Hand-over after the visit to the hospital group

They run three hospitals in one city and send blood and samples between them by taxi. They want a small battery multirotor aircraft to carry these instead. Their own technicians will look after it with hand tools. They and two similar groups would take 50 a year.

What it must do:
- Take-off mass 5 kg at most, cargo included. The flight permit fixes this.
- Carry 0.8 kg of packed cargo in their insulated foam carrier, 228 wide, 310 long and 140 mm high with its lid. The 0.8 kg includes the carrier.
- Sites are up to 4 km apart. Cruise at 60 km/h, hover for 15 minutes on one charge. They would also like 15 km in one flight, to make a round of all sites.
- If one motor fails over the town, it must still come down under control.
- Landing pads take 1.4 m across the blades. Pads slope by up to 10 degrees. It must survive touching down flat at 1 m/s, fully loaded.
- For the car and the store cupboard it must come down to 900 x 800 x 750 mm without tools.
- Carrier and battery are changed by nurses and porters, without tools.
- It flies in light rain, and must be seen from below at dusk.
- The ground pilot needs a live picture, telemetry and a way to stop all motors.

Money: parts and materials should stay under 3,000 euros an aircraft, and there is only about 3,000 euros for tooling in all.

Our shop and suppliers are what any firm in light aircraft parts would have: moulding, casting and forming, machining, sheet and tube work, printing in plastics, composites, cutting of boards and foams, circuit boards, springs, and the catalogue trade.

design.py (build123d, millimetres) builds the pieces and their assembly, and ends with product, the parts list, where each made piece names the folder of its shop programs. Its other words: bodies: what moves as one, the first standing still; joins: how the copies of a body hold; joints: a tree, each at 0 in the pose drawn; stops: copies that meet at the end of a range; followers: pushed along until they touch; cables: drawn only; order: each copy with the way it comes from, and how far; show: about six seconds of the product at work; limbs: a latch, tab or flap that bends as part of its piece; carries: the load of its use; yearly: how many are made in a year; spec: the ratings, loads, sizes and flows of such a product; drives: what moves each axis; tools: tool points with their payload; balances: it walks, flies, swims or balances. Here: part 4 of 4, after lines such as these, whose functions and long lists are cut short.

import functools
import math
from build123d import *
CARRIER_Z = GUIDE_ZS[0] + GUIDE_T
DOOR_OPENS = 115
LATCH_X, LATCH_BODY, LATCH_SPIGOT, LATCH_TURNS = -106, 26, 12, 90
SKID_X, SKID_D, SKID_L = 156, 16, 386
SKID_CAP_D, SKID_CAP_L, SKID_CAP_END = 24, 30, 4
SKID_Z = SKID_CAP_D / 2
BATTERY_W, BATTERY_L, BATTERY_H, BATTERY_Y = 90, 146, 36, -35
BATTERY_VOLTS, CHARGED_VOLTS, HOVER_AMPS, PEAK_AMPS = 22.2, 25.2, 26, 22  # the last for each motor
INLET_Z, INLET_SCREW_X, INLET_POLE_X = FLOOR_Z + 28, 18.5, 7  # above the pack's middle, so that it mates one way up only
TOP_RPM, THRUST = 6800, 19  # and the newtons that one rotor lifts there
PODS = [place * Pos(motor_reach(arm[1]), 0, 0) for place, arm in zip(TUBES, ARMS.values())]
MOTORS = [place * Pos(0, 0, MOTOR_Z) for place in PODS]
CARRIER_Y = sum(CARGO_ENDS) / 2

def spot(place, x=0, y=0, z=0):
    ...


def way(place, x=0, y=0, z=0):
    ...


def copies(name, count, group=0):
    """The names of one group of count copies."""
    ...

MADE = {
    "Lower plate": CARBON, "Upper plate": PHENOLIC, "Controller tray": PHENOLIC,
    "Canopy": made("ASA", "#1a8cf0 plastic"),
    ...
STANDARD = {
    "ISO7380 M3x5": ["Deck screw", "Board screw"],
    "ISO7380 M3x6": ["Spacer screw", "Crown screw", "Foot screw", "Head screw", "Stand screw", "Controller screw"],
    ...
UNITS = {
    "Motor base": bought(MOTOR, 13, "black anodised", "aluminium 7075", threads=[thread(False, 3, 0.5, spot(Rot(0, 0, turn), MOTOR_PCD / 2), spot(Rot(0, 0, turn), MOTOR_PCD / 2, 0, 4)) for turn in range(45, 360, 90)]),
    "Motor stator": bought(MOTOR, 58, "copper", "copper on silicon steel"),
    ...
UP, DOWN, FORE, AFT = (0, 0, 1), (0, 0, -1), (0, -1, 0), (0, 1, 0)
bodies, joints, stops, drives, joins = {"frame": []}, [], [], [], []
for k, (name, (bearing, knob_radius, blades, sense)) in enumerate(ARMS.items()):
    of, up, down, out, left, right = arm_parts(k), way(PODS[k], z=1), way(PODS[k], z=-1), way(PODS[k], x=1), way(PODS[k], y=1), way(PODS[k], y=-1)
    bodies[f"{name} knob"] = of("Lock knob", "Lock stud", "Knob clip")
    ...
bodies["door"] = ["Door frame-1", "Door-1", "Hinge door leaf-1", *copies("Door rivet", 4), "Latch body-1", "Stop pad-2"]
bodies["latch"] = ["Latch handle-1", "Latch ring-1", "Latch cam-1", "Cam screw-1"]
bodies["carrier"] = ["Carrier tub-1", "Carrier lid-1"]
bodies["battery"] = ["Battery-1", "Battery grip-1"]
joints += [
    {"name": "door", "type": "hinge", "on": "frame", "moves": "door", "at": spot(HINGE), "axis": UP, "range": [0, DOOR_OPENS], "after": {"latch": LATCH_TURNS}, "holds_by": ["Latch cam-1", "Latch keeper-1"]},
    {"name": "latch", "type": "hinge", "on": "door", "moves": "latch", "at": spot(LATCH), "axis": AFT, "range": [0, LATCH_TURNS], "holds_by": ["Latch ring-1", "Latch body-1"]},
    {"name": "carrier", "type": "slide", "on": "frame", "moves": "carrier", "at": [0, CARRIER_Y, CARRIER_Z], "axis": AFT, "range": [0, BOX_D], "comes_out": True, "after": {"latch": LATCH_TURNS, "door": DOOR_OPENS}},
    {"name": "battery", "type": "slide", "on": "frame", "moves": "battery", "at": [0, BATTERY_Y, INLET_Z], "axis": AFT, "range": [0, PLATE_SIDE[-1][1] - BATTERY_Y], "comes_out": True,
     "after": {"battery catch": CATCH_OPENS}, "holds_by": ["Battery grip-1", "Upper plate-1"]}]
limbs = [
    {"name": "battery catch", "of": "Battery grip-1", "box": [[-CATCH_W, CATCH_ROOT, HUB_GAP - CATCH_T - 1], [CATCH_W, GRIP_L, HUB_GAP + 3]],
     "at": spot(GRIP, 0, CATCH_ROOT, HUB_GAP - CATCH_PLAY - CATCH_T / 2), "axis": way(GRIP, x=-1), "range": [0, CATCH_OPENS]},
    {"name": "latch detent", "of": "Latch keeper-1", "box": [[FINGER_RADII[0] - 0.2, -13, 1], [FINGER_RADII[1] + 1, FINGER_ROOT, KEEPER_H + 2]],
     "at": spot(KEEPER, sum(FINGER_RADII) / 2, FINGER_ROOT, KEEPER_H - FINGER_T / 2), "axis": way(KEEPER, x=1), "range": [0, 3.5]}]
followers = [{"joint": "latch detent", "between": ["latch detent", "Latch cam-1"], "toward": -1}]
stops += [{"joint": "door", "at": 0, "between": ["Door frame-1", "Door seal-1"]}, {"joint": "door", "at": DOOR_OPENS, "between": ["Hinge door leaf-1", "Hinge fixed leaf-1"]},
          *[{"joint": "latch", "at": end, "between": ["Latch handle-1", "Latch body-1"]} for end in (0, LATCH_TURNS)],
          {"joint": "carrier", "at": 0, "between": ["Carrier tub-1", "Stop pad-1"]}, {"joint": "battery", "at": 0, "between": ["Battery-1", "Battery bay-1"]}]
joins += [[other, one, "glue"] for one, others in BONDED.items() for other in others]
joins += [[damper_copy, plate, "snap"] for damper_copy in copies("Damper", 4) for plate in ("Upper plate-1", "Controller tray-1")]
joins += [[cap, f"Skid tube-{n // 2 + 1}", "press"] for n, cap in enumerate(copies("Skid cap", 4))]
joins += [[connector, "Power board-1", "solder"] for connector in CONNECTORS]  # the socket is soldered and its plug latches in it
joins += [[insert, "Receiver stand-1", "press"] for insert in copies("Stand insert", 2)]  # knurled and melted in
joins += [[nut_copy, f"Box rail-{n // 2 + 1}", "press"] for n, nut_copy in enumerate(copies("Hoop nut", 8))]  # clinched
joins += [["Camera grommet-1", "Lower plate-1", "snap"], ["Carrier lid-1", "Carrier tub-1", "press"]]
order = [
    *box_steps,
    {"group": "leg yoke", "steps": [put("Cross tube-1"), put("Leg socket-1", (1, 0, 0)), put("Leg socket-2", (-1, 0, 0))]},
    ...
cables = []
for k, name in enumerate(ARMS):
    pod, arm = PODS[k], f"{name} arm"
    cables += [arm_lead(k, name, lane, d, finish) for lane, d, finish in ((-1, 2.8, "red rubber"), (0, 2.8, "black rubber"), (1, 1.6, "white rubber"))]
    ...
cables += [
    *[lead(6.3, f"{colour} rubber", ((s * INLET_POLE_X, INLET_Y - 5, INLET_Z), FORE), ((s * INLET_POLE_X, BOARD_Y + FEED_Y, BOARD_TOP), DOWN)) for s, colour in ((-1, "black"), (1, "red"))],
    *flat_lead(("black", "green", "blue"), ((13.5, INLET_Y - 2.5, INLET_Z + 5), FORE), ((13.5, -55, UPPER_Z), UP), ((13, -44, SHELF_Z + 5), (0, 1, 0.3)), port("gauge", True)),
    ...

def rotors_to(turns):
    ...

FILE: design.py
product = {
    "name": "Hospital delivery hexacopter",
    "yearly": 50,
    "pieces": {**{name: {"folder": name.lower().replace(" ", "_").replace("-", "_"), **entry} for name, entry in MADE.items()},
               **{name: {"bought": size} for size, names in STANDARD.items() for name in names}, **UNITS},
    "bodies": bodies, "joins": joins, "joints": joints, "stops": stops, "limbs": limbs, "followers": followers, "drives": drives, "cables": cables, "order": order,
    "balances": True,
    "tools": [{"on": "Box rail-1", "at": [0, CARRIER_Y, CARRIER_Z], "payload_kg": 0.8}],
    "carries": [{"on": copies("Carrier guide", 4), "newtons": 160},  # 0.8 kg of cargo in a landing at 1 m/s, which gives 20 g
                {"on": copies("Box hanger", 4), "newtons": 650}],  # and the 3.2 kg that stand on the box
    "show": [{"move": {"latch": LATCH_TURNS}, "seconds": 0.4}, {"move": {"door": DOOR_OPENS}, "seconds": 0.7}, {"move": {"carrier": 180}, "seconds": 0.7},
             {"move": {"carrier": 0}, "seconds": 0.7}, {"move": {"door": 0}, "seconds": 0.7}, {"move": {"latch": 0}, "seconds": 0.4},
             {"light": True, "seconds": 0.3}, {"move": rotors_to(1), "seconds": 0.8}, {"move": rotors_to(8), "seconds": 2.4, "steady": True}],
    "spec": {"grams": 4200,  # empty, with its wires; an estimate from the 5 kg that it may weigh loaded
             "volts": BATTERY_VOLTS, "watts": round(BATTERY_VOLTS * HOVER_AMPS), "run_hours": 0.25,
             "loads": [*[{"on": f"Motor base-{k + 1}", "newtons": THRUST, "way": way(PODS[k], z=1), "at": spot(MOTORS[k])} for k in (0, 1)],  # full thrust of one rotor
                       {"on": "Skid tube-1", "newtons": 74, "way": UP, "at": [SKID_X, SKID_L / 2 - SKID_CAP_L, SKID_Z - SKID_D / 2]},  # 3 g on the skids' ends
                       {"on": "Battery inlet-1", "newtons": 50, "way": FORE, "at": [0, BATTERY_Y, INLET_Z]}]},  # the pack is pushed home
}
